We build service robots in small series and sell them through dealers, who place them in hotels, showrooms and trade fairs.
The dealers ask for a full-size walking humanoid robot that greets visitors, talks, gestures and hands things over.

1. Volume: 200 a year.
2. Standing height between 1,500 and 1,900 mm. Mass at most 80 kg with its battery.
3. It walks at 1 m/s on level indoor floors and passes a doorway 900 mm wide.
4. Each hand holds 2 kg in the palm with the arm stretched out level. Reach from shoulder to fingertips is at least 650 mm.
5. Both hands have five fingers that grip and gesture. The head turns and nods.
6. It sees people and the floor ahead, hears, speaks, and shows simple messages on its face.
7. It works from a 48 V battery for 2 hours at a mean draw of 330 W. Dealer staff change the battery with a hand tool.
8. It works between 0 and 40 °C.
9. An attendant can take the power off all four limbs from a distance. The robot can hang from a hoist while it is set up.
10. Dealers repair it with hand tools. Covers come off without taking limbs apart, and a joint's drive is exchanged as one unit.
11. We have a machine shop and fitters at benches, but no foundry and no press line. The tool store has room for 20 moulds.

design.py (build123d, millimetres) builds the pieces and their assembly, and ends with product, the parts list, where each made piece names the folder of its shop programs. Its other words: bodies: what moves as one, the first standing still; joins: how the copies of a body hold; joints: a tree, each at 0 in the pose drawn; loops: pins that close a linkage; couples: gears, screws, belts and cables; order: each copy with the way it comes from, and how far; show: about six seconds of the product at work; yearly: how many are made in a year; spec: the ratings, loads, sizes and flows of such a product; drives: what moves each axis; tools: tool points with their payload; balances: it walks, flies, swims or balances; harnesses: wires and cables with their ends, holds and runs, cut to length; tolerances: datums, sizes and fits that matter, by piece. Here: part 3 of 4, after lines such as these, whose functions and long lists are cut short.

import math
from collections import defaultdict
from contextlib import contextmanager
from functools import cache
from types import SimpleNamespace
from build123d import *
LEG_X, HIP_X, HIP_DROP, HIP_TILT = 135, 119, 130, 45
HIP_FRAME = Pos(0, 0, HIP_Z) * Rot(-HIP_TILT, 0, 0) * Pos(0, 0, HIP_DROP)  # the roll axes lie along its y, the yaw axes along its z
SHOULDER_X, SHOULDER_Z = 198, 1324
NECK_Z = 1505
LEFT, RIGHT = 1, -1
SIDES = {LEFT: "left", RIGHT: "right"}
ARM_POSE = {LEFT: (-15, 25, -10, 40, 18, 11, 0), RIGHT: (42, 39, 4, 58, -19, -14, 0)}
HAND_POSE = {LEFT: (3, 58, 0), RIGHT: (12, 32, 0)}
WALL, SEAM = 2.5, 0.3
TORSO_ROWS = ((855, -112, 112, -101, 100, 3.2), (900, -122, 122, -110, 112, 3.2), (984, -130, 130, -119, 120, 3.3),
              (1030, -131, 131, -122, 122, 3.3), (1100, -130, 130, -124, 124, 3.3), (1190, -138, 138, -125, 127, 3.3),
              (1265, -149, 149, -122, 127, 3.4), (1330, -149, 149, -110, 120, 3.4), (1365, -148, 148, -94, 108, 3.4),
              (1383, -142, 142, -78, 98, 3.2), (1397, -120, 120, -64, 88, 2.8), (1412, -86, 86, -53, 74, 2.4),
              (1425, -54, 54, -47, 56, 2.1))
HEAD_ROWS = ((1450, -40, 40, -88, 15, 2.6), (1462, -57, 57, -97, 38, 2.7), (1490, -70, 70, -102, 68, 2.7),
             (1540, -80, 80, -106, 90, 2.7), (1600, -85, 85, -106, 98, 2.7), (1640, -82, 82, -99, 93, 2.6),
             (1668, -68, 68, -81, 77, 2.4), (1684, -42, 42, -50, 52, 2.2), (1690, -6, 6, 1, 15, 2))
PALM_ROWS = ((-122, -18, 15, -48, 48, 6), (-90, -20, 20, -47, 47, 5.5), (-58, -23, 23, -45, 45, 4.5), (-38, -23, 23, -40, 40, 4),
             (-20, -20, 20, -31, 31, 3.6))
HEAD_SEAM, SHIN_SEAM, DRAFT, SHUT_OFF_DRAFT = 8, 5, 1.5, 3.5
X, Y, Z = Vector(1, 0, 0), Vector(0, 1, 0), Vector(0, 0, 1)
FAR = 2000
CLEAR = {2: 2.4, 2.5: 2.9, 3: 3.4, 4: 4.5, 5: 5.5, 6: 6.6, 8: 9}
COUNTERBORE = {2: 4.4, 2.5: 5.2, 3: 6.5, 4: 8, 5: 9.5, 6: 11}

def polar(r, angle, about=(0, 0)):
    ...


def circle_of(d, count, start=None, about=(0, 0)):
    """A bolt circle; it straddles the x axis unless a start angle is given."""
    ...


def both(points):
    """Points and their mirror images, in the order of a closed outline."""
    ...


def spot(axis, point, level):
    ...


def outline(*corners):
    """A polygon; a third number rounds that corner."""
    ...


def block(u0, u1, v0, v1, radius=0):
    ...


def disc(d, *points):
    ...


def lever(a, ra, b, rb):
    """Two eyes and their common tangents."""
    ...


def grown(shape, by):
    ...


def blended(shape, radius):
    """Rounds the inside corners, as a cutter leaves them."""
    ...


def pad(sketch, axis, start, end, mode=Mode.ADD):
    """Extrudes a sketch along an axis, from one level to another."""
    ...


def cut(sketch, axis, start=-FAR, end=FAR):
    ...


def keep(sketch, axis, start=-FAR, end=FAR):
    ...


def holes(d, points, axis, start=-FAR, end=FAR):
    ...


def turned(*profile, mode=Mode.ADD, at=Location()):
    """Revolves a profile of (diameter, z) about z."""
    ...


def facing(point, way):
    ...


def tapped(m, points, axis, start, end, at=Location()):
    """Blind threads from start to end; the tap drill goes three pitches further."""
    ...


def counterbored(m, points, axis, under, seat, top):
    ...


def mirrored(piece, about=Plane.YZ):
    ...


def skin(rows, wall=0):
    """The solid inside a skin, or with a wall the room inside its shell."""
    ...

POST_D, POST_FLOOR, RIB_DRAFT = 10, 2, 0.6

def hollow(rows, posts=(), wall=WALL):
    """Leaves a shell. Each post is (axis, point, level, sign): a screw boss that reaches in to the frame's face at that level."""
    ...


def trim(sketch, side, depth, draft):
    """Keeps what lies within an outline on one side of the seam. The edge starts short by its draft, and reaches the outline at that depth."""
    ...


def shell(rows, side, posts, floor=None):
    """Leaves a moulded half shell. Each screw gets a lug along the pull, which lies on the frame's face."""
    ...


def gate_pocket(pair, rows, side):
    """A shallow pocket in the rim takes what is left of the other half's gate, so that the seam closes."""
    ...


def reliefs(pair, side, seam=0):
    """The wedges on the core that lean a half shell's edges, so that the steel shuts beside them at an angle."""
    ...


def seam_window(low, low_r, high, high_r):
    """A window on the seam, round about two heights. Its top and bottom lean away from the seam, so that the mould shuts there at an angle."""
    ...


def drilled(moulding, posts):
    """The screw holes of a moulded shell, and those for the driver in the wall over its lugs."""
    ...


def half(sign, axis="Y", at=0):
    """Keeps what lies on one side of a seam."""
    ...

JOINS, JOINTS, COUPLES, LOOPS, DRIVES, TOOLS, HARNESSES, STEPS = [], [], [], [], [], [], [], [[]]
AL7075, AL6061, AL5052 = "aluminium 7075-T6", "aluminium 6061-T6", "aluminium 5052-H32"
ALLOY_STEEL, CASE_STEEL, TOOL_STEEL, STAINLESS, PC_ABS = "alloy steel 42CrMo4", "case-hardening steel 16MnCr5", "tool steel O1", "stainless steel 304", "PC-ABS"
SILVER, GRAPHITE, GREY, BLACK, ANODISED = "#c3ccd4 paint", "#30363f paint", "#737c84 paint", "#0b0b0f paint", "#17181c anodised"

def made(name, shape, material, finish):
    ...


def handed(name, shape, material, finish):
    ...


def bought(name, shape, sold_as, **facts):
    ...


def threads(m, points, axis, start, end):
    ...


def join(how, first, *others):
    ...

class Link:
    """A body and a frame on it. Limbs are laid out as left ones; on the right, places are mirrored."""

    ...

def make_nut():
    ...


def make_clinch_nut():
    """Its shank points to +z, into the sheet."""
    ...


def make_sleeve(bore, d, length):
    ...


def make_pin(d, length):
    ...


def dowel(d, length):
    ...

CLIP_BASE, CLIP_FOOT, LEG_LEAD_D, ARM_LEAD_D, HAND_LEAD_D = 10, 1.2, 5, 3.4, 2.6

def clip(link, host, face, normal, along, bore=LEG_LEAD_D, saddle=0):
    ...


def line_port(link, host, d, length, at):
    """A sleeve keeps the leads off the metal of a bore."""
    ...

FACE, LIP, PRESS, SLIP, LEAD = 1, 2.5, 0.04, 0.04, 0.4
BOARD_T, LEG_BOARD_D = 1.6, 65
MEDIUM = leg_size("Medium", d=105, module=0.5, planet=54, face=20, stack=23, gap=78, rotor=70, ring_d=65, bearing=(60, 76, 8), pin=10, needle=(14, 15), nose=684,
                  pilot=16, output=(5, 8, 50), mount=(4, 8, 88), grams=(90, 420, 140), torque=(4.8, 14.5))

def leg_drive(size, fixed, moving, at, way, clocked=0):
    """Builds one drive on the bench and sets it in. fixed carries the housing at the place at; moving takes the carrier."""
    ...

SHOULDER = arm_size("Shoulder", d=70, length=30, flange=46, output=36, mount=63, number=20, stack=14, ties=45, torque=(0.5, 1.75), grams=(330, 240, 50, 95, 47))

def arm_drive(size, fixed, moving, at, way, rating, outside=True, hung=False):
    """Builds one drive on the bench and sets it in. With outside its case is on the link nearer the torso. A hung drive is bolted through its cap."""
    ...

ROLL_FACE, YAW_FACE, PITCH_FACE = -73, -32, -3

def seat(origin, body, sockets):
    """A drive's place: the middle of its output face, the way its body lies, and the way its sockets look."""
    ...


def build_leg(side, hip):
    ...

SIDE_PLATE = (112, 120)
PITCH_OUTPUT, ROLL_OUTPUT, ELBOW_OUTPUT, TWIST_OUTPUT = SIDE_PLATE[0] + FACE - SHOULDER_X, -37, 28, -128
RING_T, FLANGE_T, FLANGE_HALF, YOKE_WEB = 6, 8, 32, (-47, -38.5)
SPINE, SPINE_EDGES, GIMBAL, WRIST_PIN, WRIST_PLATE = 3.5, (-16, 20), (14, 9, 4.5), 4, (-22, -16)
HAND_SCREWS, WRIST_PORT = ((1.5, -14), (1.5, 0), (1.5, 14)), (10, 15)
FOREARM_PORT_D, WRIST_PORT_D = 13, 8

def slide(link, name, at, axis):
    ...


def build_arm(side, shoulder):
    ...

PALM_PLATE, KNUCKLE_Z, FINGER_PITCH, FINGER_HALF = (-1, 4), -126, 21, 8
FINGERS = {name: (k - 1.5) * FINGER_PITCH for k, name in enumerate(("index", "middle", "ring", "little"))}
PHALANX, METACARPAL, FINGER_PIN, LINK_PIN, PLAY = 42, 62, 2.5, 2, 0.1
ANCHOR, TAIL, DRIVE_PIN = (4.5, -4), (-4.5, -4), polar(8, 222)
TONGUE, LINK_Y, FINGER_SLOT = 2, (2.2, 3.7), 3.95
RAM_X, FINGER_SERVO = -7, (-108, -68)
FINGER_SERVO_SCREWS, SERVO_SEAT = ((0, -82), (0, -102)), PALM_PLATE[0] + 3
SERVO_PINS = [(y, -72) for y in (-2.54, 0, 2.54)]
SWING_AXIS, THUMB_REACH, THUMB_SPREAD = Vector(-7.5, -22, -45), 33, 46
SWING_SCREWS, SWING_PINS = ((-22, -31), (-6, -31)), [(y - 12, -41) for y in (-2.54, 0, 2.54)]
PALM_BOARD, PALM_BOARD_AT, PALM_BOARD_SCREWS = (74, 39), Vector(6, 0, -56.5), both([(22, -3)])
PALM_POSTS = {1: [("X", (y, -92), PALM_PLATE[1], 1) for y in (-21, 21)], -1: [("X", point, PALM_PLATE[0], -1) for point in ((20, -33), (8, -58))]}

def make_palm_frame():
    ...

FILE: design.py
def make_palm_shell(sign):
    with BuildPart() as part:
        add(skin(PALM_ROWS))
        keep(block(1.5 + sign * SEAM / 2, sign * 60, -119 if sign > 0 else -111, WRIST_PLATE[0] - 0.5), "Y")
        hollow(PALM_ROWS, PALM_POSTS[sign], 2)
        if sign < 0:
            cut(block(-60, SWING_AXIS.Y + 15, SWING_AXIS.Z - 18, SWING_AXIS.Z + 13, 3), "X", -FAR, 0)
    return part.part


def make_palm_board():
    """Both hands share it, so it has the thumb servo's holes on either side."""
    with BuildPart() as part:
        pad(outline(*both([(PALM_BOARD[0] / 2, -PALM_BOARD[1] / 2), (PALM_BOARD[0] / 2, 0), (PALM_BOARD[0] / 2 - 6, PALM_BOARD[1] / 2)])), "Z", 0, BOARD_T)
        holes(2.2, PALM_BOARD_SCREWS, "Z")
        holes(1, [(y, z - PALM_BOARD_AT.Z) for y, z in (*both(SWING_PINS), *((y + dy, z) for y in FINGERS.values() for dy, z in SERVO_PINS))], "Z")
    return part.part


def make_finger_servo_case():
    with BuildPart() as part:
        pad(block(RAM_X - 6, PALM_PLATE[0], -7.5, 7.5, 1.5), "Z", *FINGER_SERVO)
        holes(4.06, [(RAM_X, 0)], "Z", FINGER_SERVO[0], FINGER_SERVO[0] + 24)
        holes(2, FINGER_SERVO_SCREWS, "X", PALM_PLATE[0] - 3.6, 0)
        pad(disc(0.8, *SERVO_PINS), "X", PALM_PLATE[0], PALM_BOARD_AT.X + 2.6)
    return part.part


def make_finger_servo_ram():
    """The finger's drive pin runs in the cross slot of its head."""
    with BuildPart() as part:
        pad(block(-4, 3.6, -2.6, 4, 1), "Y", -1.9, 1.9)
        pad(disc(4), "Z", 3.5, 34)
        cut(lever((-1.3, 0), 1.03, (1.4, 0), 1.03), "Y")
    return part.part


def make_finger_phalanx():
    with BuildPart() as part:
        pad(outline((-9, -3, 2), (-4.2, 4.2, 4), (4.2, 4.2, 4), (4.2, 0), (1.6, -4.6), (3, -8.5), (8, -13, 4), (8, -PHALANX + 3, 5), (3, -PHALANX - 4.5, 3),
                    (-3, -PHALANX - 4.5, 2), (-4.4, -PHALANX + 4), (-9, -PHALANX + 11, 4)), "Y", -FINGER_HALF, FINGER_HALF)
        keep(block(-9, 8, -FINGER_HALF, FINGER_HALF, 3.5), "Z")
        cut(outline((-12, 9), (12, 9), (12, -14), (6.2, -14), (6.2, -PHALANX + 7), (12, -PHALANX + 7), (12, -60), (-12, -60), (-12, -PHALANX + 13),
                    (-7.4, -PHALANX + 13), (-7.4, -13), (-12, -13)), "Y", -FINGER_SLOT, FINGER_SLOT)
        holes(FINGER_PIN + 2 * PLAY, [(0, 0)], "Y")
        holes(FINGER_PIN + SLIP, [(0, -PHALANX)], "Y")
        holes(LINK_PIN + SLIP, [DRIVE_PIN], "Y")
    return part.part


def make_finger_bone():
    """The second phalanx, with a peg for the tip."""
    with BuildPart() as part:
        pad(outline((-3.6, 3.6, 3.4), (3.6, 3.6, 3.4), (5, -9), (-7.2, -9), (-7.2, -2.5, 2)), "Y", -TONGUE, TONGUE)
        pad(outline((6.5, -8, 2), (5.5, -25), (-6.5, -25), (-7.2, -8, 1)), "Y", -6.5, 6.5)
        pad(block(-3.5, 2.5, -35, -24), "Y", -TONGUE, TONGUE)
        holes(FINGER_PIN + PLAY / 2, [(0, 0)], "Y")
        holes(LINK_PIN + PLAY / 2, [TAIL], "Y")
    return part.part


FINGERTIP_ROWS = ((-47, -6, -3, -1.5, 1.5, 2), (-45, -8, 0, -4.5, 4.5, 2.2), (-38, -8.5, 4, -6.6, 6.6, 2.6), (-25, -7.5, 6.5, -7.2, 7.2, 3.4))


def make_fingertip():
    with BuildPart() as part:
        add(skin(FINGERTIP_ROWS))
        cut(outline((-5.3, -24), (-5.3, -25.2), (-3.6, -27), (-3.6, -35.3), (2.6, -35.3), (2.6, -27), (4.3, -25.2), (4.3, -24)), "Y", -TONGUE - PLAY, TONGUE + PLAY)
    return part.part


def link_span(length):
    return math.dist(ANCHOR, (TAIL[0], TAIL[1] - length))


def make_finger_link(length=PHALANX):
    with BuildPart() as part:
        pad(lever((0, 0), 2.1, (0, -link_span(length)), 2.1), "Y", -0.75, 0.75)
        holes(LINK_PIN + PLAY / 2, [(0, 0)], "Y")
        holes(LINK_PIN, [(0, -link_span(length))], "Y")
    return part.part


def make_thumb_link():
    return make_finger_link(METACARPAL)


def make_thumb_servo_case():
    """Its shaft stands on z = 0; the case lies below and toward +y."""
    with BuildPart() as part:
        pad(block(-6.5, 6.5, -6.5, 20, 2), "Z", -18, 0)
        holes(4.06, [(0, 0)], "Z", -8, 0)
    return part.part


def make_swing_servo_case():
    with BuildPart() as part:
        add(Pos(SWING_AXIS) * Rot(0, 180, 0) * make_thumb_servo_case())
        holes(2, SWING_SCREWS, "X", PALM_PLATE[0] - 3.6, 0)
        pad(disc(0.8, *SWING_PINS), "X", PALM_PLATE[0], PALM_BOARD_AT.X + 2.6)
    return part.part


def servo_flat(play=0):
    return disc(4 + play) & block(-3, 3, -3, 1.5 + play / 2)


def make_thumb_servo_shaft():
    with BuildPart() as part:
        pad(disc(4), "Z", -7.9, 0.3)
        pad(servo_flat(), "Z", 0.3, 7.3)
    return part.part


THUMB_DROP, THUMB_EAR = -3.8, (4.1, 9.1)


def make_thumb_base(bore=servo_flat(SLIP)):
    """Its origin is on the swing axis, at the servo's face; it reaches out along +x. Each servo drives it by a flat."""
    bend = (THUMB_REACH, THUMB_DROP)
    with BuildPart() as part:
        pad(blended(lever((0, 0), 5.5, (THUMB_REACH - 16, 4.6), 4.5) + block(THUMB_REACH - 16, 60, *THUMB_EAR), 3.2), "Z", -20, 20)
        keep(blended(block(-10, THUMB_REACH, -7.3, -0.3) + disc(19, bend), 6), "Y")
        cut(bore, "Z")
        cut(Pos(*bend) * bore, "Y")
        holes(LINK_PIN + SLIP, [polar(math.hypot(*ANCHOR), math.degrees(math.atan2(ANCHOR[1], ANCHOR[0])) + THUMB_SPREAD, bend)], "Y")
    return part.part


THUMB_ROWS = ((-66.5, -3.5, 4, -7, 7, 3), (-54, -9, 8.5, -10, 8.5, 3), (-24, -12, 12, -19, 9, 4.5), (0, -10.5, 10.5, -19, 8, 5), (9.5, -8.5, 8.5, -18, 7, 5))


def make_thumb_phalanx():
    with BuildPart() as part:
        add(skin(THUMB_ROWS))
        cut(block(-6.6, 6.6, -20.1, 6.6, 2), "Y", -16.3, FAR)
        cut(block(-20, 20, -20.1, 20), "Y", 1.8, FAR)
        cut(outline((-1, -19), (8, -19), (3, -55), (-9, -55), (-6, -42)), "Y", 1.8, FINGER_SLOT)
        cut(block(-20, 20, -80, 9 - METACARPAL), "Y", -TONGUE - 0.2, FINGER_SLOT)
        holes(FINGER_PIN + SLIP, [(0, -METACARPAL)], "Y")
        holes(6, [(0, -9)], "Z", 0, FAR)
    return part.part


handed("palm frame", make_palm_frame, AL6061, "aluminium")
handed("hand back", lambda: make_palm_shell(1), "PA12", GRAPHITE)
handed("palm shell", lambda: make_palm_shell(-1), "PA12", GRAPHITE)
made("Palm board", make_palm_board, "FR4", "black")
made("Finger phalanx", make_finger_phalanx, "PA12", GRAPHITE)
made("Finger bone", make_finger_bone, AL6061, "aluminium")
made("Fingertip", make_fingertip, "PA12", GRAPHITE)
made("Finger link", make_finger_link, STAINLESS, "stainless steel")
made("Thumb link", make_thumb_link, STAINLESS, "stainless steel")
handed("thumb base", make_thumb_base, AL7075, ANODISED)
handed("thumb phalanx", make_thumb_phalanx, "PA12", GRAPHITE)


def closed(point, angle):
    """A point of a finger, once that has closed by an angle."""
    return polar(math.hypot(*point), math.degrees(math.atan2(point[1], point[0])) - angle)


def build_second_joint(name, root, first, phalanx, angle, length, link, sides):
    """The bone with its tip, and the crossed link that closes it with the first joint."""
    middle, reach = closed((0, -length), angle), math.hypot(*TAIL)
    gap = math.dist(middle, ANCHOR)
    bearing = math.degrees(math.atan2(ANCHOR[1] - middle[1], ANCHOR[0] - middle[0]) + math.acos((gap ** 2 + reach ** 2 - link_span(length) ** 2) / (2 * gap * reach)))
    tail = polar(reach, bearing, middle)
    second = first.hinge(f"{name} tip", (0, 0, -length), Y, (math.degrees(math.atan2(TAIL[1], TAIL[0])) - bearing - angle + 180) % 360 - 180)
    coupler = root.hinge(f"{name} coupler", spot("Y", ANCHOR, sum(LINK_Y) / 2), Y, math.degrees(math.atan2(ANCHOR[0] - tail[0], ANCHOR[1] - tail[1]))) * Pos(0, -sum(LINK_Y) / 2, 0)
    LOOPS.append({"between": [coupler.body, second.body], "at": root.point(spot("Y", tail, 0)), "axis": root.way(Y)})
    with coupler.aside(f"{name} tip", -Z):
        bone = second.put("Finger bone", turn=True)
        join("glue", bone, second.put("Fingertip", way=-Z, turn=True))
        pin = coupler.put(dowel(LINK_PIN, 5 + 2 * (len(sides) - 1)), facing((0, 3.5, -link_span(length)), -Y), Y)
        join("press", pin, *(coupler.put(link, Pos(0, sign * sum(LINK_Y) / 2, 0), Y * sign, turn=True) for sign in sides))
    join("glue", phalanx, first.put(dowel(FINGER_PIN, 14), facing((0, -7, -length), Y), Y))


def build_hand(name, side, wrist):
    hand = Link(wrist.body, Link(wrist.body, wrist.frame, side).place(turn=True), side, wrist.joint)
    curl, swing, bend = HAND_POSE[side]
    pusher = "micro linear servo actuator 12 V, lead screw, 110 N, stroke 12, with potentiometer"
    turner = "micro geared servo 12 V, 1 N m, with encoder"
    bought("Finger servo case", make_finger_servo_case, pusher, material="aluminium", finish=ANODISED, grams=19,
           threads=threads(2, FINGER_SERVO_SCREWS, "X", PALM_PLATE[0], PALM_PLATE[0] - 3.6))
    bought("Finger servo ram", make_finger_servo_ram, pusher, material="steel", finish="steel", grams=4)
    bought(f"{name.capitalize()} swing servo case", lambda: make_swing_servo_case() if side == LEFT else mirrored(make_swing_servo_case()), turner,
           material="aluminium", finish=ANODISED, grams=24, threads=threads(2, SWING_SCREWS, "X", side * PALM_PLATE[0], side * (PALM_PLATE[0] - 3.6)))
    bought("Thumb servo case", make_thumb_servo_case, turner, material="aluminium", finish=ANODISED, grams=24)
    bought("Thumb servo shaft", make_thumb_servo_shaft, turner, material="steel", finish="steel", grams=2)

    frame, servos = hand.put("palm frame"), []
    for finger, y in FINGERS.items():
        label, root = f"{name} {finger} finger", hand * Pos(0, y, KNUCKLE_Z)
        first = root.hinge(label, (0, 0, 0), Y, curl, (0, 85))
        ram, pin_at = slide(root, f"{label} ram", (RAM_X, 0, FINGER_SERVO[0] - KNUCKLE_Z), Z), closed(DRIVE_PIN, curl)
        with hand.aside(label, -X):
            phalanx = first.put("Finger phalanx", turn=True)
            build_second_joint(label, root, first, phalanx, curl, PHALANX, "Finger link", (-1, 1))
            unit = [hand.copy("Finger servo case", Pos(0, y, 0), True), ram.copy("Finger servo ram", Pos(RAM_X, 0, pin_at[1]), True)]
            hand.step(unit, Z)
            join("glue", phalanx, first.put(dowel(LINK_PIN, 14), facing(spot("Y", DRIVE_PIN, -7), Y), Y))
        hand.screws(2, 6, [(y, z) for _, z in FINGER_SERVO_SCREWS], "X", SERVO_SEAT)
        LOOPS.append({"between": [ram.body, first.body], "at": root.point(spot("Y", pin_at, 0)), "axis": root.way(Y), "type": "slot", "along": root.way(X)})
        DRIVES.append({"joint": label, "by": unit, "rated": 0.5, "peak": 0.8, "speed": 150})
        servos.append(unit[0])
    for d, (x, z), how in ((FINGER_PIN, (0, 0), "press"), (LINK_PIN, ANCHOR, "glue")):
        axle = bought(f"Knuckle axle {d}", lambda d=d: make_pin(d, 88), f"ground stainless steel shaft {d} h6 x 88", material="steel", finish="steel")
        join(how, frame, hand.put(axle, facing((x, -44, KNUCKLE_Z + z), Y), Y))

    base = (hand * Pos(SWING_AXIS) * Rot(0, 0, -105)).hinge(f"{name} thumb swing", (0, 0, 0), -Z, swing, (0, 90))
    root = base * Pos(THUMB_REACH, 0, THUMB_DROP) * Rot(0, -THUMB_SPREAD, 0)
    thumb = root.hinge(f"{name} thumb bend", (0, 0, 0), Y, bend, (0, 55))
    swinger = [hand.copy("swing servo case"), base.copy("Thumb servo shaft", Rot(0, 180, 0))]
    hand.step(swinger, -X)
    hand.screws(2, 6, SWING_SCREWS, "X", SERVO_SEAT)
    deck = hand * Plane(PALM_BOARD_AT, Y, X).location
    board = deck.put("Palm board")
    deck.screws(2, 6, PALM_BOARD_SCREWS, "Z", BOARD_T)
    join("solder", board, swinger[0], *servos)
    hand.cover("palm shell", -X, PALM_POSTS[-1])
    with base.aside(f"{name} thumb", [Z * -8, X * 120]):
        bracket = base.put("thumb base")
        join("glue", bracket, root.put(dowel(LINK_PIN, 7), facing(spot("Y", ANCHOR, THUMB_EAR[1]), -Y), Y))
        with root.aside(f"{name} thumb phalanges", -Y):
            phalanx = thumb.put("thumb phalanx")
            bender = [thumb.copy("Thumb servo case", seat((0, 1.8, 0), Y, -Z)), base.copy("Thumb servo shaft", seat((THUMB_REACH, 1.8, THUMB_DROP), Y, Z))]
            thumb.step(bender, Y)
            build_second_joint(f"{name} thumb", root, thumb, phalanx, bend, METACARPAL, "Thumb link", (1,))
    join("glue", phalanx, bender[0])
    join("glue", bracket, swinger[1], bender[1])
    DRIVES.extend({"joint": link.joint, "by": unit, "rated": 0.6, "peak": 1, "speed": 100} for link, unit in ((base, swinger), (thumb, bender)))
    line_port(hand, wrist.put("Wrist yoke"), WRIST_PORT_D, 6, Pos(WRIST_PORT[0], side * WRIST_PORT[1], WRIST_PLATE[0]))
    wrist.screws(3, 10, HAND_SCREWS, "Z", WRIST_PLATE[0] + 2.8)
    TOOLS.append({"on": frame, "at": hand.point(PALM_PLATE[0], 0, -90), "payload_kg": 2})
    return SimpleNamespace(link=hand, board=board, thumb=thumb)


# ---------------------------------------------------------------- pelvis and torso frame
PELVIS_Y, DECK, TOP_PLATE, FRAME_Y = (ROLL_FACE - FACE, -64), (982, 990), (1363, 1371), 52
KEEL_X, KEEL_T, KEEL_FRONT, KEEL_FOOT, KEEL_STEP = 22.5, 10, -76, 871, -52
PELVIS_SCREWS, KEEL_TOP_SCREWS = [(KEEL_X, z) for z in (-35, 0, 35)], [(KEEL_X, y) for y in (-64, -5, 62)]
GUARD_T, GUARD_SCREW = 3, (KEEL_X, 838)
EDGE_SCREWS = [(sum(SIDE_PLATE) / 2, y) for y in (-42, -14, 14, 42)]
TOP_SCREWS = [(sum(SIDE_PLATE) / 2, y) for y in (-42, 42)]
TRAY_T, TRAY_Z, M3_WASHER = 3, (1000, 1275), 0.5
TRAY_WINDOWS = {(26, 85): both([(95, 1087.5)]), (32, 22): [(0, 1021)]}  # places, by width and height
TRAY_SCREWS = [(sum(SIDE_PLATE) / 2, z) for z in (1030, 1145, 1262)]
FAN_AT, FAN = (0, 1172), 60
FAN_SCREWS = circle_of(50 * math.sqrt(2), 4, about=FAN_AT)
COMPUTER, COMPUTER_AT = (86, 105, 48), {"Motion": (-45, 1195), "Perception": (45, 1195)}
MOUTHS = {"Micro-Fit 2": (7, 4), "JST GH 10": (14, 4), "JST GH 4": (6.5, 4), "JST PH 2": (5, 4), "JST EH 4": (12, 3.8), "RJ45": (12, 8), "USB-C": (8.4, 2.6),
          "SMA": (6, 6), "XT60": (16, 8)}
# a computer's sockets: kind, x, y, and 1 on its top or -1 on its underside
PORTS = {"Motion": {"supply": ("Micro-Fit 2", -72, -36, -1), "can": ("JST GH 10", -48, -36, -1), "inertial sensor": ("JST GH 4", -24, -36, -1),
                    "network": ("RJ45", -11, -36, -1)},
         "Perception": {"supply": ("Micro-Fit 2", 72, -36, -1), "network": ("RJ45", 34, -36, -1), "waist camera": ("USB-C", 54, -36, -1),
                        "speaker": ("JST PH 2", 30, -46, 1), "right eye": ("SMA", 48, -45, 1), "middle eye": ("SMA", 62, -45, 1), "left eye": ("SMA", 76, -45, 1),
                        "display": ("USB-C", 10, -44, 1), "head camera": ("USB-C", 10, -32, 1)}}
POWER_BOARD, POWER_BOARD_Z, POWER_STANDOFF = (150, 90), 1085, 6
POWER_SCREWS = both([(70, -40), (70, 40)])
BATTERY, BATTERY_Y, BATTERY_Z, BUTTON_Z = (150, 96, 196), 12, 1036, 1110
DOCK_Z, DOCK_WINDOW, DOCK_HOLE, CLINCH_HOLE = 16, (17.5, 9.5), 4, 4.2  # the dock's holes are wide: it is set with the battery in
DOCK_SCREWS = both([(12.5, DOCK_Z)])
BATTERY_BACK, BATTERY_TOP = BATTERY_Y + BATTERY[1], BATTERY_Z + BATTERY[2] + 0.4
SHELF_T, SHELF_LEG, SHELF_HOLE, SHELF_STEP, SHELF_TAB, SHELF_GUIDE = 2, 18, 12, 50, 12, BATTERY[0] / 2 + 2.3
SHELF_GUIDE_SPAN, SHELF_WALL_HALF, SHELF_WALL, SHELF_SCREW_Y = (60, 100), 60, 28, (23, 34)
SHELF_SCREWS = [[(y, z) for y in SHELF_SCREW_Y] for z in (BATTERY_Z - SHELF_HOLE, BATTERY_TOP + SHELF_HOLE)]
CAMERA_SOCKET, WAIST_CAMERA_AT = (4, -16), Vector(0, -70, KEEL_FOOT)
WAIST_CAMERA_SCREW = (KEEL_X, WAIST_CAMERA_AT.Y)
IMU_AT, RADIO_AT, SPEAKER_AT = (0, 20), (-55, 1200), (20, 1215)
SHOULDER_RING_SCREWS = circle_of(88, 2, 0, (0, SHOULDER_Z))

CHEST_POSTS = {sign: [("X", (46 * sign, z), side * SIDE_PLATE[1], side) for z in (1118, 1225) for side in SIDES] for sign in (-1, 1)}
ABDOMEN_POSTS = {sign: [("X", (46 * sign, z), side * SIDE_PLATE[1], side) for z in (1012, 1066) for side in SIDES] for sign in (-1, 1)}
COLLAR_POSTS = [("Z", point, TOP_PLATE[1], 1) for point in both([(44, 44)])]
DOOR_POSTS = [("Y", (0, z), BATTERY_BACK, 1) for z in (BATTERY_Z - SHELF_HOLE, BATTERY_TOP + SHELF_HOLE)]
LIFTING_POINTS = both([(100, 0)])
TAPPING = ("TAPPING", 2.9, 9.5)


def make_pelvis():
    """It lies square to the roll axes; its origin is that of the hip frame."""
    hips = both([(HIP_X, 0)])
    with BuildPart() as part:
        pad(lever(hips[0], MEDIUM.d / 2, hips[1], MEDIUM.d / 2) - block(-10, 10, -28, 28, 9), "Y", *PELVIS_Y)
        holes(MEDIUM.register, hips, "Y")
        counterbored(4, [(x + u, v) for x, _ in hips for u, v in MEDIUM.mount_holes], "Y", PELVIS_Y[0], PELVIS_Y[0] + 5.5, PELVIS_Y[1])
        holes(CLEAR[6], both(PELVIS_SCREWS), "Y")
    return part.part


def make_pelvis_keel():
    """The left one, in its place. The pelvis is bolted under its sloping edge."""
    low, high = (tuple((HIP_FRAME * Pos(0, PELVIS_Y[0], z)).position)[1:] for z in (-118, MEDIUM.d / 2))
    with BuildPart() as part:
        pad(outline((KEEL_FRONT, DECK[0]), (KEEL_FRONT, KEEL_FOOT), (KEEL_STEP, KEEL_FOOT, 4.5), (KEEL_STEP, low[1]), low, high, (high[0], DECK[0]))
            - block(-58, -12, 892, 958, 12), "X", KEEL_X - KEEL_T / 2, KEEL_X + KEEL_T / 2)
        tapped(6, PELVIS_SCREWS, "Y", PELVIS_Y[0], PELVIS_Y[0] - 12, HIP_FRAME)
        tapped(5, KEEL_TOP_SCREWS, "Z", DECK[0], DECK[0] - 12)
        tapped(3, [WAIST_CAMERA_SCREW], "Z", KEEL_FOOT, KEEL_FOOT + 7)
        tapped(3, [GUARD_SCREW], "Y", KEEL_STEP, KEEL_STEP + 7)
    return part.part


def make_pelvis_guard():
    """The slotted bar that ties the keels' tips under the waist camera."""
    with BuildPart() as part:
        pad(block(-44, 44, 818, 845, 6) - block(-13, 13, 829, 836, 3), "Y", KEEL_STEP - GUARD_T, KEEL_STEP)
        holes(CLEAR[3], both([GUARD_SCREW]), "Y")
    return part.part


def make_deck():
    with BuildPart() as part:
        pad(outline(*both([(80, -76, 20), (SIDE_PLATE[1] + 1.5, -FRAME_Y), (SIDE_PLATE[1] + 1.5, FRAME_Y), (90, 80, 10)])), "Z", *DECK)
        for x0, x1, y0, y1 in (-76, -32, -66, -6), (-12, 12, -52, -14), (32, 76, -66, -6):
            cut(block(x0, x1, y0, y1, 10), "Z")
        holes(CLEAR[5], both(KEEL_TOP_SCREWS), "Z")
        counterbored(4, both(EDGE_SCREWS), "Z", DECK[1], DECK[1] - 3.5, DECK[0])
        holes(3, circle_of(36, 2, 0, IMU_AT), "Z")
    return part.part


def make_side_plate():
    with BuildPart() as part:
        pad(block(-FRAME_Y, FRAME_Y, DECK[1], TOP_PLATE[0]), "X", *SIDE_PLATE)
        holes(SHOULDER.register, [(0, SHOULDER_Z)], "X")
        counterbored(3, [(v, SHOULDER_Z + u) for u, v in SHOULDER.mount_holes], "X", SIDE_PLATE[0], SIDE_PLATE[0] + 2.8, SIDE_PLATE[1])
        holes(FAN - 3, [FAN_AT], "X")
        cut(block(-17, 17, 1015, 1125, 10), "X")
        holes(3, [*FAN_SCREWS, *SHOULDER_RING_SCREWS, *(post[1] for posts in (*CHEST_POSTS.values(), *ABDOMEN_POSTS.values()) for post in posts[::2])], "X")
        holes(3, both(SHELF_SCREWS[0] + SHELF_SCREWS[1]), "X")
        tapped(4, EDGE_SCREWS, "Z", DECK[1], DECK[1] + 10)
        tapped(4, TOP_SCREWS, "Z", TOP_PLATE[0], TOP_PLATE[0] - 10)
        for sign in (-1, 1):
            tapped(4, TRAY_SCREWS, "Y", sign * FRAME_Y, sign * (FRAME_Y - 10.5))
    return part.part


def make_top_plate():
    with BuildPart() as part:
        pad(block(-SIDE_PLATE[1] - 1, SIDE_PLATE[1] + 1, -FRAME_Y, FRAME_Y, 4), "Z", *TOP_PLATE)
        counterbored(4, both(TOP_SCREWS), "Z", TOP_PLATE[0], TOP_PLATE[0] + 3.5, TOP_PLATE[1])
        for side in SIDES:
            cut(block(side * 26, side * 76, -34, 30, 10), "Z")
        holes(CLEAR[2.5], SERVO_FEET, "Z")
        holes(3, [*(post[1] for post in COLLAR_POSTS), *both([LIFTING_CAP_POST[1]])], "Z")
        holes(8, LIFTING_POINTS, "Z")
    return part.part


def computer_feet(at):
    return [(at[0] + x, at[1] + z) for x, z in both([(34, -44), (34, 44)])]


def window(wide, high):
    return block(-wide / 2, wide / 2, -high / 2, high / 2, 8)


def make_electronics_tray():
    with BuildPart() as part:
        pad(block(-SIDE_PLATE[1], SIDE_PLATE[1], *TRAY_Z, 5) + disc(11, *both(TRAY_SCREWS)), "Y", -FRAME_Y - TRAY_T, -FRAME_Y)
        holes(CLEAR[4], both(TRAY_SCREWS), "Y")
        holes(CLEAR[3], [p for at in COMPUTER_AT.values() for p in computer_feet(at)], "Y")
        holes(3, [*((x, POWER_BOARD_Z + z) for x, z in POWER_SCREWS), *circle_of(36, 2, 0, RADIO_AT), *circle_of(56, 2, 0, SPEAKER_AT)], "Y")
        cut(Sketch() + [Pos(*at) * window(*size) for size, places in TRAY_WINDOWS.items() for at in places], "Y")
    return part.part


def make_edge_grommet(wide, high):
    # It keeps the leads off the sheet's edge; its two lips are left out
    with BuildPart() as part:
        pad(grown(window(wide, high), -SLIP) - grown(window(wide, high), -1), "Y", -TRAY_T - 1, 1)
    return part.part


def make_power_board():
    with BuildPart() as part:
        pad(block(-POWER_BOARD[0] / 2, POWER_BOARD[0] / 2, -POWER_BOARD[1] / 2, POWER_BOARD[1] / 2), "Z", 0, BOARD_T)
        holes(3.2, POWER_SCREWS, "Z")
    return part.part


def make_battery_shelf():
    """The battery slides on z = 0, between two guides and up to the wall that carries its dock."""
    def flange(outer, way, leg):
        """A bent edge in section: its outer face, the way it leaves the base, and its length up or down."""
        far, near = (-SHELF_T, 0) if leg > 0 else (0, -SHELF_T)
        root = outer - way * (2 * SHELF_T + 1)
        return outline((root, far), (outer, far, 2 * SHELF_T), (outer, far + leg), (outer - way * SHELF_T, far + leg), (outer - way * SHELF_T, near, SHELF_T), (root, near))

    wide, narrow, back = (edge - 2 * SHELF_T for edge in (SIDE_PLATE[0], SHELF_GUIDE, BATTERY_BACK))
    with BuildPart() as part:
        pad(outline(*both([(wide, BATTERY_Y), (wide, SHELF_STEP), (narrow, SHELF_STEP), (narrow, back)])), "Z", -SHELF_T, 0)
        pad(flange(BATTERY_BACK, 1, -SHELF_LEG), "X", -SHELF_TAB, SHELF_TAB)
        for side in SIDES:
            pad(flange(side * SIDE_PLATE[0], side, -SHELF_LEG), "Y", BATTERY_Y, SHELF_STEP)
            pad(flange(side * SHELF_GUIDE, side, SHELF_LEG), "Y", *SHELF_GUIDE_SPAN)
        pad(flange(BATTERY_Y - 2 * SHELF_T, -1, SHELF_WALL), "X", -SHELF_WALL_HALF, SHELF_WALL_HALF)
        cut(Pos(0, DOCK_Z) * block(-DOCK_WINDOW[0] / 2, DOCK_WINDOW[0] / 2, -DOCK_WINDOW[1] / 2, DOCK_WINDOW[1] / 2) + disc(DOCK_HOLE, *DOCK_SCREWS), "Y")
        holes(CLEAR[3], [(y, -SHELF_HOLE) for y in SHELF_SCREW_Y], "X")
        holes(CLINCH_HOLE, [(0, -SHELF_HOLE)], "Y")
    return part.part


def make_case(wide, high, deep, radius=3, lugs=0, feet=(), lenses=()):
    """A bought unit that stands on z = 0, with two lugs that far apart, or tapped feet."""
    with BuildPart() as part:
        pad(block(-wide / 2, wide / 2, -high / 2, high / 2, radius), "Z", 0, deep)
        if lugs:
            pad(lever((-lugs / 2, 0), 4, (lugs / 2, 0), 4) - disc(CLEAR[3], *circle_of(lugs, 2, 0)), "Z", 0, 5)
        if feet:
            holes(3, feet, "Z", 0, 6)
        if lenses:
            holes(9, lenses, "Z", deep - 1, deep)
    return part.part


def mouth(kind, point, axis, face, depth):
    wide, high = MOUTHS[kind]
    cut(Pos(*point) * block(-wide / 2, wide / 2, -high / 2, high / 2, 1), axis, face, face + depth)


def make_computer(job):
    wide, high, deep = COMPUTER
    with BuildPart() as part:
        add(make_case(wide, high, deep, feet=computer_feet((0, 0))))
        for k in range(-4, 5):
            cut(block(-FAR, FAR, 10 * k - 3, 10 * k + 3), "Z", deep - 18, deep)
        for kind, x, y, end in PORTS[job].values():
            mouth(kind, (COMPUTER_AT[job][0] - x, y + FRAME_Y), "Y", end * high / 2, -5 * end)
    return part.part


def make_battery():
    wide, deep, high = BATTERY
    with BuildPart() as part:
        add(make_case(wide, high, deep, 6))
        mouth("XT60", (0, DOCK_Z - high / 2), "Z", 0, 8)
        cut(block(-25, 25, 40, 60, 6), "Z", deep - 14, deep)
        pad(disc(14, (0, BUTTON_Z - BATTERY_Z - high / 2)), "Z", deep, deep + 8)
    return part.part


def make_battery_dock():
    """An XT60 panel plug: its flange lies on z = 0, and its nose goes 7.5 into the battery."""
    with BuildPart() as part:
        pad(block(-17, 17, -7.9, 7.9, 3) - disc(3, *((x, 0) for x, _ in DOCK_SCREWS)), "Z", -4, 0)
        pad(block(-7.9, 7.9, -3.9, 3.9, 1), "Z", -8, 2 * SHELF_T + 7.5)
    return part.part


def make_face_display():
    with BuildPart() as part:
        add(make_case(86, 66, 7))
        mouth("USB-C", (0, 0), "Z", 0, 5)
    return part.part


def make_fan():
    # Frame and impeller are drawn as one
    with BuildPart() as part:
        pad(block(-FAN / 2, FAN / 2, -FAN / 2, FAN / 2, 4) - disc(FAN - 3), "Z", 0, 10)
        pad(disc(24), "Z", 0, 10)
        for k in range(7):
            pad(Rot(0, 0, 360 * k / 7) * block(10, FAN / 2 - 1, -2, 2), "Z", 3, 7)
        holes(CLEAR[3], [(y, z - FAN_AT[1]) for y, z in FAN_SCREWS], "Z")
    return part.part


def make_depth_camera():
    """It looks along -y; two screws pass through it."""
    with BuildPart() as part:
        pad(block(-45, 45, -25, 0, 8), "Y", -12.5, 12.5)
        holes(10, [(x, -12.5) for x in (-30, -12, 12, 30)], "Y", -13, -11.5)
        holes(CLEAR[3], both([(KEEL_X, 0)]), "Z")
        mouth("USB-C", CAMERA_SOCKET, "Y", 12.5, -6)
    return part.part


# ---------------------------------------------------------------- torso covers
WAISTLINE = [(62, 1018, 36), (129, 1098), (170, 1110)]
COLLAR_PLAN = outline(*both([(64, -90, 22), (80, -40, 40), (80, 0), (70, 70, 30)]))
ARCH = outline(*both([(120, 1164, 1), (78, 1245, 42)]), *both([(-123, 1166, 1), (-81, 1254, 46)]))
# Seen from the side: these leave a land where the arch's legs, the rear abdomen shell's top and the apron's flanks meet the skin at a slant
ARCH_LANDS = outline((-61, 1157), (-79, 1159), (-101, 1182, 105), (-118, 1225), (-140, 1230), (-140, 1270), (-90, 1270), (-109, 1228), (-104, 1183, 85))
ABDOMEN_LAND = outline((0, 1097), (64, 1093, 90), (95, 1073, 70), (112, 1050), (140, 1046), (140, 1500), (-140, 1500), (-140, 1097))
APRON_LAND = outline((-30, 986), (-45, 985.6, 20), (-62, 978.3, 40), (-77, 966, 50), (-85, 950), (-85, 940), (-30, 940))
GRILLE = outline(*both([(0, 1125.5), (19, 1126.7, 12), (19, 1227.3, 12), (0, 1228.5)]))  # its ends lean from the seam
DOOR = block(-82, 82, BATTERY_Z - 21, BATTERY_TOP + 21, 14)
LIFTING_CAP = outline((85.5, 0), (86.4, -14, 6), (113.6, -14, 6), (114.5, 0), (113.6, 14, 6), (86.4, 14, 6))  # its sides lean from the seam
LIFTING_CAP_POST = ("Z", (107.5, 7.5), TOP_PLATE[1], 1)
SHOULDER_RING_D, NECK_D = 104, 84
COLLAR_EYES, EYE_D = ((-50, 1386, -68), (0, 1386, -74), (50, 1386, -68)), 14


def waistline(sign):
    """What lies above, or below, the seam between the silver and the dark shells."""
    return outline(*both([*((x, z + sign * SEAM / 2, *r) for x, z, *r in WAISTLINE), (170, 1100 + sign * 400)]))


def collar_opening():
    return pad(grown(COLLAR_PLAN, SEAM), "Z", 1340, FAR, Mode.PRIVATE)


def chest_windows():
    """For the shoulder rings, the grilles and the lifting point caps."""
    cap, r = grown(LIFTING_CAP, 0.1), SHOULDER_RING_D / 2 + 0.4
    return [pad(seam_window(SHOULDER_Z - 0.2, r, SHOULDER_Z + 0.2, r) + grown(GRILLE, 0.1), "X", -FAR, FAR, Mode.PRIVATE),
            pad(cap + cap.mirror(Plane.YZ), "Z", 1340, FAR, Mode.PRIVATE)]


def chest_moulding(sign):
    with BuildPart() as part:
        add(skin(TORSO_ROWS))
        keep(waistline(1), "Y", sign * SEAM / 2, sign * FAR)
        add(collar_opening(), mode=Mode.SUBTRACT)
        shell(TORSO_ROWS, sign, CHEST_POSTS[sign])
        gate_pocket("chest", TORSO_ROWS, sign)
        add(reliefs("chest", sign), mode=Mode.SUBTRACT)
        add(chest_windows(), mode=Mode.SUBTRACT)
        if sign < 0:
            cut(grown(ARCH, 0.1), "Y")
        else:
            cut(grown(DOOR, SEAM), "Y")
    return part.part


def make_chest_cover(sign):
    return drilled(chest_moulding(sign), CHEST_POSTS[sign])


def abdomen_form(sign):
    with BuildPart() as part:
        add(skin(TORSO_ROWS))
        if sign > 0:
            cut(ABDOMEN_LAND, "X")
    return part.part


def abdomen_moulding(sign):
    apron = [(58, 868, 22), (100, 940, 60), (126, 984), (170, 992)] if sign < 0 else [(170, 984)]
    with BuildPart() as part:
        add(abdomen_form(sign))
        trim(waistline(-1), sign, 122, Z * 2.2)
        trim(outline(*both([*apron, (170, 1200)])), sign, 122, Z * -3)
        shell(TORSO_ROWS, sign, ABDOMEN_POSTS[sign])
        gate_pocket("abdomen", TORSO_ROWS, sign)
        add(reliefs("abdomen", sign), mode=Mode.SUBTRACT)
        if sign < 0:
            cut(APRON_LAND, "X")
            cut(Sketch() + [block(x - 10, x + 10, 1001, 1004.5, 1.5) for x in (-48, -16, 16, 48)], "Y")
        else:
            cut(grown(DOOR, SEAM), "Y")
    return part.part


def make_abdomen_shell(sign):
    return drilled(abdomen_moulding(sign), ABDOMEN_POSTS[sign])


def inlay(sketch, axis, start, end, posts=()):
    """A piece of the torso's skin."""
    add(skin(TORSO_ROWS))
    keep(sketch, axis, start, end)
    hollow(TORSO_ROWS, posts)


def make_collar():
    with BuildPart() as part:
        inlay(COLLAR_PLAN, "Z", 1340, FAR, COLLAR_POSTS)
        holes(NECK_D + 2, [(0, 0)], "Z", 1400, FAR)
        for x, z, y in COLLAR_EYES:
            pad(disc(EYE_D + 5, (x, z)), "Y", y - 10, y + 8)
            holes(EYE_D + 0.2, [(x, z)], "Y", -FAR, y + 20)
    return part.part


def make_arch_strip():
    with BuildPart() as part:
        inlay(ARCH, "Y", -FAR, 0)
        keep(ARCH_LANDS, "X")
    return part.part


def make_side_grille():
    with BuildPart() as part:
        inlay(GRILLE, "X", 0, FAR)
        cut(Sketch() + [block(y - 2, y + 2, z, z + 11) for y in (-10, 0, 10) for z in range(1137, 1210, 17)], "X")
    return part.part


def make_battery_door():
    with BuildPart() as part:
        inlay(DOOR, "Y", 0, FAR, DOOR_POSTS)
        for side in SIDES:
            pad(outline((BATTERY_BACK, 1066), (121.6, 1066), (125.6, 1206), (BATTERY_BACK, 1206)), "X", side * 30, side * 33)
        holes(18, [(0, BUTTON_Z)], "Y")
    return part.part


def make_lifting_cap():
    with BuildPart() as part:
        inlay(LIFTING_CAP, "Z", 1340, FAR, [LIFTING_CAP_POST])
    return part.part


def make_shoulder_ring():
    """Its flange is left open where the top plate stands over the side plate."""
    d, face, plate = SHOULDER_RING_D, SHOULDER_X + YOKE_WEB[0] - 3 - SIDE_PLATE[1], TOP_PLATE[0] - SHOULDER_Z - 1
    with BuildPart() as part:
        turned((76, 0), (d, 0), (d, face, 4), (52, face), (52, face - WALL), (d - 2 * WALL, face - WALL), (d - 2 * WALL, POST_FLOOR), (76, POST_FLOOR))
        counterbored(3, circle_of(88, 2, 0), "Z", 0, POST_FLOOR, FAR)
        cut(block(-60, 60, plate, 60) + block(-16, 16, 0, 60), "Z", 0, POST_FLOOR + 0.5)
    return part.part


# ---------------------------------------------------------------- neck and head
SERVO, HORN_D, HORN_T = (33.5, 58.5, 44), 26, 3
SERVO_FEET, HORN_HOLES = both([(12, -8), (12, 38)]), circle_of(19, 4)
NECK_BASE = TOP_PLATE[1] + SERVO[2] + HORN_T
NECK_POST = (SERVO[2] / 2 + HORN_T, 34.5)
CARRIER_X = 72
HEAD_POSTS = {sign: [("X", (HEAD_SEAM + 32 * sign, 1608), side * CARRIER_X, side) for side in SIDES] for sign in (-1, 1)}
CHIN = outline((HEAD_SEAM, 1450.5), (-110, 1452.5), (-110, 1400), (110, 1400), (110, 1452.5))
NECK_OPENING = outline(*both([(36, -46, 6), (39, HEAD_SEAM), (36, 48, 6)]))
EAR = lever((14, 1598), 50, (4, 1520), 20)
DISPLAY_AT, HEAD_CAMERA_AT = Vector(0, -74, 1560), Vector(0, -58, 1636)
HEAD_SHELF, HEAD_CAMERA_SCREWS = HEAD_CAMERA_AT.Z - 25, both([(KEEL_X, HEAD_CAMERA_AT.Y)])


def make_neck_servo_case():
    """The horn turns about z above z = 0; the case lies below and toward +y."""
    wide, long, high = SERVO
    with BuildPart() as part:
        pad(block(-wide / 2, wide / 2, -14, long - 14, 3), "Z", -high, 0)
        holes(10.06, [(0, 0)], "Z", -12, 0)
        holes(2.5, SERVO_FEET, "Z", -high, 6 - high)
        mouth("JST EH 4", (0, -35), "Y", -14, 4)
        for side in SIDES:
            mouth("JST EH 4", (20, -30), "X", side * wide / 2, -4 * side)
    return part.part


def make_neck_servo_horn():
    with BuildPart() as part:
        turned((0, -11.9), (10, -11.9), (10, 0.2), (HORN_D, 0.2), (HORN_D, HORN_T), (0, HORN_T))
        holes(2.5, HORN_HOLES, "Z")
    return part.part


def make_neck_yoke():
    inner, outer = NECK_POST
    with BuildPart() as part:
        pad(disc(NECK_D), "Z", NECK_BASE, NECK_BASE + 9.5)
        for side in SIDES:
            pad(outline(*both([(20, NECK_BASE + 9), (20, NECK_BASE + 16), (14, NECK_BASE + 32, 20), (14, NECK_Z + 14, 13)])), "X", side * inner, side * outer)
        holes(CLEAR[2.5], HORN_HOLES, "Z")
        cut(lever((-8, -25), 6.5, (8, -25), 6.5), "Z")
        holes(CLEAR[2.5], [(y, NECK_Z + z) for y, z in HORN_HOLES], "X", 0, FAR)
        holes(5.98, [(0, NECK_Z)], "X", -FAR, 0)
    return part.part


def make_head_carrier():
    """A saddle sits over the nodding servo, and two webs rise from it to the camera's shelf."""
    face, flank, crown, shelf = SERVO[2] / 2, SERVO[0] / 2 + 0.2, NECK_Z + SERVO[1] - 14 + 0.2, HEAD_SHELF
    with BuildPart() as part:
        pad(block(-17, 17, NECK_Z - 14, crown, 4), "X", -face - 2.8, -face)
        pad(block(-face - 2.8, face + 4.3, -flank - 4, flank + 4, 3), "Z", NECK_Z + 29, crown + 5)
        cut(block(-face, face + 0.3, -flank, flank), "Z", NECK_Z, crown)
        for x in (-face - 2.8, face - 3.7):
            pad(block(-17, 17, crown + 5, shelf), "X", x, x + 8)
        pad(block(-44, 44, DISPLAY_AT.Y, 44, 3), "Z", shelf - 4, shelf)
        pad(disc(9, *HEAD_CAMERA_SCREWS), "Z", shelf - 7, shelf)
        pad(block(-44, 44, DISPLAY_AT.Z - 36, shelf, 5), "Y", DISPLAY_AT.Y, DISPLAY_AT.Y + 3)
        for posts in HEAD_POSTS.values():
            pad(Pos(*posts[0][1]) * block(-5, 5, -4, 3), "X", -CARRIER_X, CARRIER_X)
        cut(block(-14, 14, DISPLAY_AT.Z - 14, DISPLAY_AT.Z + 14, 3), "Y", -FAR, DISPLAY_AT.Y + 4)
        cut(block(-14, 16, -16, 32, 5), "Z", shelf - 6, FAR)
        holes(CLEAR[2.5], [(x, NECK_Z + y) for x, y in SERVO_FEET[1:3]], "X", -FAR, 0)
        holes(6.3, [(0, NECK_Z)], "X")
        for side in SIDES:
            holes(2.3, [posts[0][1] for posts in HEAD_POSTS.values()], "X", side * (CARRIER_X - 9), side * FAR)
        holes(CLEAR[3], HEAD_CAMERA_SCREWS, "Z", shelf - 8, FAR)
    return part.part


def head_form():
    with BuildPart() as part:
        add(skin(HEAD_ROWS))
        cut(CHIN, "X")
    return part.part


def head_moulding(sign):
    with BuildPart() as part:
        add(head_form())
        half(sign, "Y", HEAD_SEAM)
        shell(HEAD_ROWS, sign, HEAD_POSTS[sign], Pos(0, WALL) * CHIN)
        gate_pocket("head", HEAD_ROWS, sign)
        cut(NECK_OPENING, "Z", 1400, 1490)
    return part.part


def make_head_shell(sign):
    return drilled(head_moulding(sign), HEAD_POSTS[sign])


def make_ear_panel(side):
    with BuildPart() as part:
        add(skin(HEAD_ROWS, -1.6))
        keep(EAR, "X", 0, side * FAR)
        add(skin(HEAD_ROWS, -0.2), mode=Mode.SUBTRACT)
        holes(COUNTERBORE[3], [posts[0][1] for posts in HEAD_POSTS.values()], "X")  # the driver's way to the shells' screws
    return part.part


made("Pelvis", make_pelvis, AL7075, ANODISED)
made("Pelvis keel", make_pelvis_keel, AL7075, ANODISED)
made("Pelvis guard", make_pelvis_guard, AL5052, ANODISED)
made("Deck", make_deck, AL6061, ANODISED)
made("Side plate", make_side_plate, AL6061, ANODISED)
made("Top plate", make_top_plate, AL6061, ANODISED)
made("Electronics tray", make_electronics_tray, AL5052, "aluminium")
made("Power board", make_power_board, "FR4", "black")
made("Battery shelf", make_battery_shelf, AL5052, "aluminium")
made("Chest cover", lambda: make_chest_cover(-1), PC_ABS, SILVER)
made("Back cover", lambda: make_chest_cover(1), PC_ABS, SILVER)
made("Front abdomen shell", lambda: make_abdomen_shell(-1), PC_ABS, GRAPHITE)
made("Rear abdomen shell", lambda: make_abdomen_shell(1), PC_ABS, GRAPHITE)
made("Collar", make_collar, "PA12", GRAPHITE)
made("Arch strip", make_arch_strip, "PA12", BLACK)
handed("side grille", make_side_grille, "PA12", GRAPHITE)
made("Battery door", make_battery_door, "PA12", SILVER)
handed("lifting point cap", make_lifting_cap, "PA12", BLACK)
made("Shoulder ring", make_shoulder_ring, "PA12", BLACK)
made("Neck yoke", make_neck_yoke, AL6061, ANODISED)
made("Head carrier", make_head_carrier, "PA12", "black plastic")
made("Visor", lambda: make_head_shell(-1), "PC", "#0b0b12 plastic")  # smoked, and clear to the depth camera's infrared
made("Rear head shell", lambda: make_head_shell(1), PC_ABS, BLACK)
made("Left ear panel", lambda: make_ear_panel(LEFT), "PA12", BLACK)
made("Right ear panel", lambda: make_ear_panel(RIGHT), "PA12", BLACK)
TORSO = Link("torso")


def build_frame():
    """Pelvis, deck, side plates and top plate, with the hip roll and shoulder pitch drives."""
    hips, shoulders, fans = {}, {}, {}
    TORSO.put("Pelvis", HIP_FRAME)
    for side in SIDES:
        TORSO.put("Pelvis keel", Pos((side - 1) * KEEL_X, 0, 0))
    (TORSO * HIP_FRAME).screws(6, 20, both(PELVIS_SCREWS), "Y", PELVIS_Y[1])
    TORSO.put("Pelvis guard", way=-Y)
    TORSO.screws(3, 8, both([GUARD_SCREW]), "Y", KEEL_STEP - GUARD_T, -1, "ISO7380")
    fan = bought("Fan", make_fan, "fan 60x60x10 12 V 2 W", material="PBT-GF30", finish="black plastic", grams=28)
    with TORSO.aside("torso frame", Z):
        TORSO.put("Deck")
        for side, name in SIDES.items():
            flank = TORSO * Rot(0, 0, 90 - 90 * side)
            flank.put("Side plate")
            flank.screws(4, 12, EDGE_SCREWS, "Z", DECK[1] - 3.5, -1)
            fans[side] = flank.put(fan, Plane(spot("X", FAN_AT, SIDE_PLATE[0]), Y, -X).location, -X, 40)
            flank.screws(3, 14, FAN_SCREWS[::2], "X", SIDE_PLATE[0] - 10, -1)
            face = (SIDE_PLATE[0] + FACE, 0, SHOULDER_Z)
            yoke = flank.hinge(f"{name} shoulder pitch", face, X * -side, ARM_POSE[side][0], (-170, 170))
            drive = arm_drive(SHOULDER, flank, yoke, seat(face, -X, Y * -side), [X * -5, Z * 150], (34, 60))
            flank.screws(3, 10, [(v, SHOULDER_Z + u) for u, v in SHOULDER.mount_holes], "X", SIDE_PLATE[0] + 2.8)
            shoulders[side] = SimpleNamespace(link=yoke * Pos(-PITCH_OUTPUT, 0, 0), drive=drive)
        TORSO.put("Top plate")
        TORSO.screws(4, 12, both(TOP_SCREWS), "Z", TOP_PLATE[0] + 3.5)
    TORSO.screws(5, 18, both(KEEL_TOP_SCREWS), "Z", DECK[1])
    for side, name in SIDES.items():
        flank, pelvis, face = Link("torso", side=side), Link("torso", HIP_FRAME, side), (HIP_X, ROLL_FACE, 0)
        roll = pelvis.hinge(f"{name} hip roll", face, -Y, 0, (-37, 40))
        drive = leg_drive(MEDIUM, pelvis, roll, seat(face, -Y, -X), [Y * -1.5, X * 200])
        pelvis.screws(4, 20, [(HIP_X + u, v) for u, v in MEDIUM.mount_holes], "Y", PELVIS_Y[0] + 5.5)
        hips[side] = SimpleNamespace(link=roll * Pos(0, -ROLL_FACE, 0), drive=drive)
        flank.put("Shoulder ring", Plane((SIDE_PLATE[1], 0, SHOULDER_Z), Y, X).location, X)
        flank.screws(3, 8, SHOULDER_RING_SCREWS, "X", SIDE_PLATE[1] + POST_FLOOR, standard="ISO7380")
    return hips, shoulders, fans


def lugged(link, name, sold_as, size, lugs, grams, washer=0):
    """Washers keep the screws' tips off what lies behind the sheet."""
    copy = link.put(bought(name, lambda: make_case(*size, lugs=lugs), sold_as, material="ABS", finish="black plastic", grams=grams), travel=30)
    points = circle_of(lugs, 2, 0)
    if washer:
        link.step([link.copy(bought("Washer M3", lambda: make_sleeve(3.2, 7, washer), "ISO7089 M3"), Pos(*p, 5)) for p in points], Z, 30)
    link.screws(3, 8, points, "Z", 5 + washer, standard="ISO7380")
    return copy


def build_electronics():
    front = -FRAME_Y - TRAY_T
    lugged(TORSO * Pos(*IMU_AT, DECK[1]), "Inertial sensor", "IMU, 6 axes, 5 V, RS-422", (26, 26, 14), 36, 25)
    TORSO.put(bought("Depth camera", make_depth_camera, "stereo depth camera, USB", material="aluminium", finish=ANODISED, grams=72), Pos(WAIST_CAMERA_AT), -Z)
    TORSO.screws(3, 30, both([WAIST_CAMERA_SCREW]), "Z", KEEL_FOOT - 25, -1)
    nut = bought("Clinch nut M3", make_clinch_nut, "self-clinching nut M3 with knurled collar", material="steel", finish="zinc steel", threads=threads(3, [(0, 0)], "Z", 1.4, -1.6))
    for k, (at, points) in enumerate(zip((Pos(0, 0, BATTERY_Z), Pos(0, 0, BATTERY_TOP) * Rot(0, 180, 0)), SHELF_SCREWS)):
        with TORSO.aside(f"battery shelf {k + 1}", Y):
            join("press", TORSO.put("Battery shelf", at), TORSO.put(nut, at * facing((0, BATTERY_BACK - SHELF_T, -SHELF_HOLE), Y), -Y, 20))
        for side in SIDES:
            TORSO.screws(3, 8, points, "X", side * (SIDE_PLATE[0] - SHELF_T), -side, "ISO7380")
    shelf = TORSO * Pos(0, BATTERY_Y - 2 * SHELF_T, BATTERY_Z)
    shelf.put(bought("Dock plug", make_battery_dock, "XT60 panel plug 30 A, with two M3 inserts", material="PA6", finish="yellow plastic", grams=8,
                     threads=threads(3, [(x, 0) for x, _ in DOCK_SCREWS], "Z", 0, -4)), seat((0, 0, DOCK_Z), Y, Z), -Y)
    shelf.screws(3, 6, DOCK_SCREWS, "Y", SHELF_T, standard="ISO7380")
    TORSO.put(bought("Battery", make_battery, "lithium-ion battery pack 48 V 14.4 Ah 700 Wh, with protection, precharge, fuse, thermistor and on/off button",
                     material="ABS", finish="dark grey plastic", grams=4500), seat((0, BATTERY_Y, BATTERY_Z + BATTERY[2] / 2), Y, Z), Y)
    with TORSO.aside("electronics", -Y):
        tray = TORSO.put("Electronics tray")
        for size, places in TRAY_WINDOWS.items():
            edging = bought("Edge grommet {}x{}".format(*size), lambda size=size: make_edge_grommet(*size), "grommet strip for 3 mm sheet", material="rubber", finish="black rubber")
            join("glue", tray, *(TORSO.put(edging, Pos(spot("Y", at, -FRAME_Y)), Y, 20) for at in places))
        clips = [clip(TORSO, "tray", (-60, -FRAME_Y, 1090), Y, X + Z, ARM_LEAD_D), clip(TORSO, "tray", (-28, -FRAME_Y, 1062), Y, -Z, HAND_LEAD_D)]
        for job, at in COMPUTER_AT.items():
            TORSO.put(bought(f"{job} computer", lambda job=job: make_computer(job), f"embedded {job.lower()} computer with heat sink, 18 to 60 V, 45 W", material="aluminium",
                             finish=ANODISED, grams=650, threads=threads(3, computer_feet((0, 0)), "Z", 0, 6)), seat(spot("Y", at, -FRAME_Y), Y, Z), Y)
            TORSO.screws(3, 8, computer_feet(at), "Y", front, -1, "ISO7380")
        lugged(TORSO * seat(spot("Y", RADIO_AT, front), -Y, Z), "Stop receiver", "wireless emergency stop receiver 12 V, two channels", (26, 44, 16), 36, 45, M3_WASHER)
        lugged(TORSO * seat(spot("Y", SPEAKER_AT, front), -Y, Z), "Speaker", "boxed speaker 5 W 4 ohm", (46, 30, 20), 56, 60, M3_WASHER)
        deck = TORSO * seat((0, front, POWER_BOARD_Z), -Y, Z)
        spacer = bought("Board spacer", lambda: make_sleeve(3.2, 6, POWER_STANDOFF), "nylon spacer 3.2x6x6", material="PA6", finish="white plastic")
        deck.step([deck.copy(spacer, Pos(*p)) for p in POWER_SCREWS], Z)
        deck.put("Power board", Pos(0, 0, POWER_STANDOFF))
        deck.screws(3, 12, POWER_SCREWS, "Z", POWER_STANDOFF + BOARD_T, standard="ISO7380")
    TORSO.screws(4, 12, both(TRAY_SCREWS), "Y", front, -1)
    return clips


def build_head():
    sold_as = "geared servo 12 V, 7 N m, with absolute encoder, CAN"
    case = bought("Neck servo case", make_neck_servo_case, sold_as, material="aluminium", finish=ANODISED, grams=155,
                  threads=threads(2.5, SERVO_FEET, "Z", -SERVO[2], 6 - SERVO[2]))
    horn = bought("Neck servo horn", make_neck_servo_horn, sold_as, material="steel", finish="steel", grams=12, threads=threads(2.5, HORN_HOLES, "Z", HORN_T, 0.2))
    neck = TORSO.hinge("neck yaw", (0, 0, NECK_BASE - HORN_T), Z, 0, (-45, 45)) * Pos(0, 0, HORN_T - NECK_BASE)
    head = neck.hinge("neck pitch", (SERVO[2] / 2, 0, NECK_Z), X, 0, (-23, 23)) * Pos(-SERVO[2] / 2, 0, -NECK_Z)
    low, high = Pos(0, 0, NECK_BASE - HORN_T), seat((SERVO[2] / 2, 0, NECK_Z), X, Z)
    turner = [TORSO.copy(case, low), neck.copy(horn, low)]
    TORSO.step(turner, Z)
    TORSO.screws(2.5, 12, SERVO_FEET, "Z", TOP_PLATE[0], -1)
    eye = bought("Collar camera", lambda: make_pin(EYE_D, 20), "wide angle camera module, 14 mm barrel, coax", material="glass", finish="#0b0b12 plastic", grams=9)
    with TORSO.aside("collar", Z):
        join("glue", TORSO.put("Collar"), *(TORSO.put(eye, facing((x, y - 11, z), Y), -Y) for x, z, y in COLLAR_EYES))
    TORSO.screws(3, 8, [post[1] for post in COLLAR_POSTS], "Z", TOP_PLATE[1] + POST_FLOOR, standard="ISO7380")
    yoke = neck.put("Neck yoke")
    neck.screws(2.5, 12, HORN_HOLES, "Z", NECK_BASE + 9.5)
    with head.aside("head", Z):
        carrier = head.put("Head carrier")
        nodder = [head.copy(case, high), neck.copy(horn, high)]
        head.step(nodder, -Z)
        head.screws(2.5, 8, [(x, NECK_Z + y) for x, y in SERVO_FEET[1:3]], "X", -SERVO[2] / 2 - 2.8, -1)
        head.put("Depth camera", Pos(HEAD_CAMERA_AT))
        head.screws(3, 35, HEAD_CAMERA_SCREWS, "Z", HEAD_CAMERA_AT.Z)
        head.step([head.copy(bought("Nut M3", make_nut, "ISO4032 M3"), facing((*p, HEAD_SHELF - 7), -Z)) for p in HEAD_CAMERA_SCREWS], -Z, 30)
        screen = bought("Face display", make_face_display, "display 4 inch with microphone array, USB", material="glass", finish="#0b0b12 plastic", grams=70)
        join("glue", carrier, head.put(screen, seat(DISPLAY_AT, -Y, Z), -Y))
    neck.screws(2.5, 12, [(y, NECK_Z + z) for y, z in HORN_HOLES], "X", NECK_POST[1])
    join("press", yoke, neck.put(dowel(6, 12), facing((-SERVO[2] / 2 - 0.3, 0, NECK_Z), -X), -X))
    DRIVES.extend({"joint": link.joint, "by": unit, "rated": 2, "peak": 5, "speed": 120} for link, unit in ((neck, turner), (head, nodder)))
    return SimpleNamespace(link=head, neck=neck, turner=turner[0], nodder=nodder[0])


def cover_torso(head):
    chest = TORSO.cover("Chest cover", -Y, CHEST_POSTS[-1])
    TORSO.cover("Back cover", Y, CHEST_POSTS[1])
    TORSO.cover("Front abdomen shell", -Y, ABDOMEN_POSTS[-1])
    TORSO.cover("Rear abdomen shell", Y, ABDOMEN_POSTS[1])
    join("glue", chest, TORSO.put("Arch strip", way=-Y, travel=60))
    head.link.cover("Visor", -Y, HEAD_POSTS[-1], TAPPING)
    skull = head.link.cover("Rear head shell", Y, HEAD_POSTS[1], TAPPING)
    for side in SIDES:
        join("glue", chest, Link("torso", side=side).put("side grille", way=[X * 12, Y * 200]))
        Link("torso", side=side).cover("lifting point cap", [Z * 45], [LIFTING_CAP_POST])
        join("glue", skull, Link(head.link.body, side=side).put("ear panel", way=X))
    TORSO.cover("Battery door", Y, DOOR_POSTS, ("ISO7380", 3, 6))


# ---------------------------------------------------------------- the robot, in its order of assembly
HIPS, SHOULDERS, FANS = build_frame()
TRAY_CLIPS = build_electronics()
LEGS = [build_leg(side, HIPS[side]) for side in SIDES]
ARMS = [build_arm(side, SHOULDERS[side]) for side in SIDES]
SKULL = build_head()
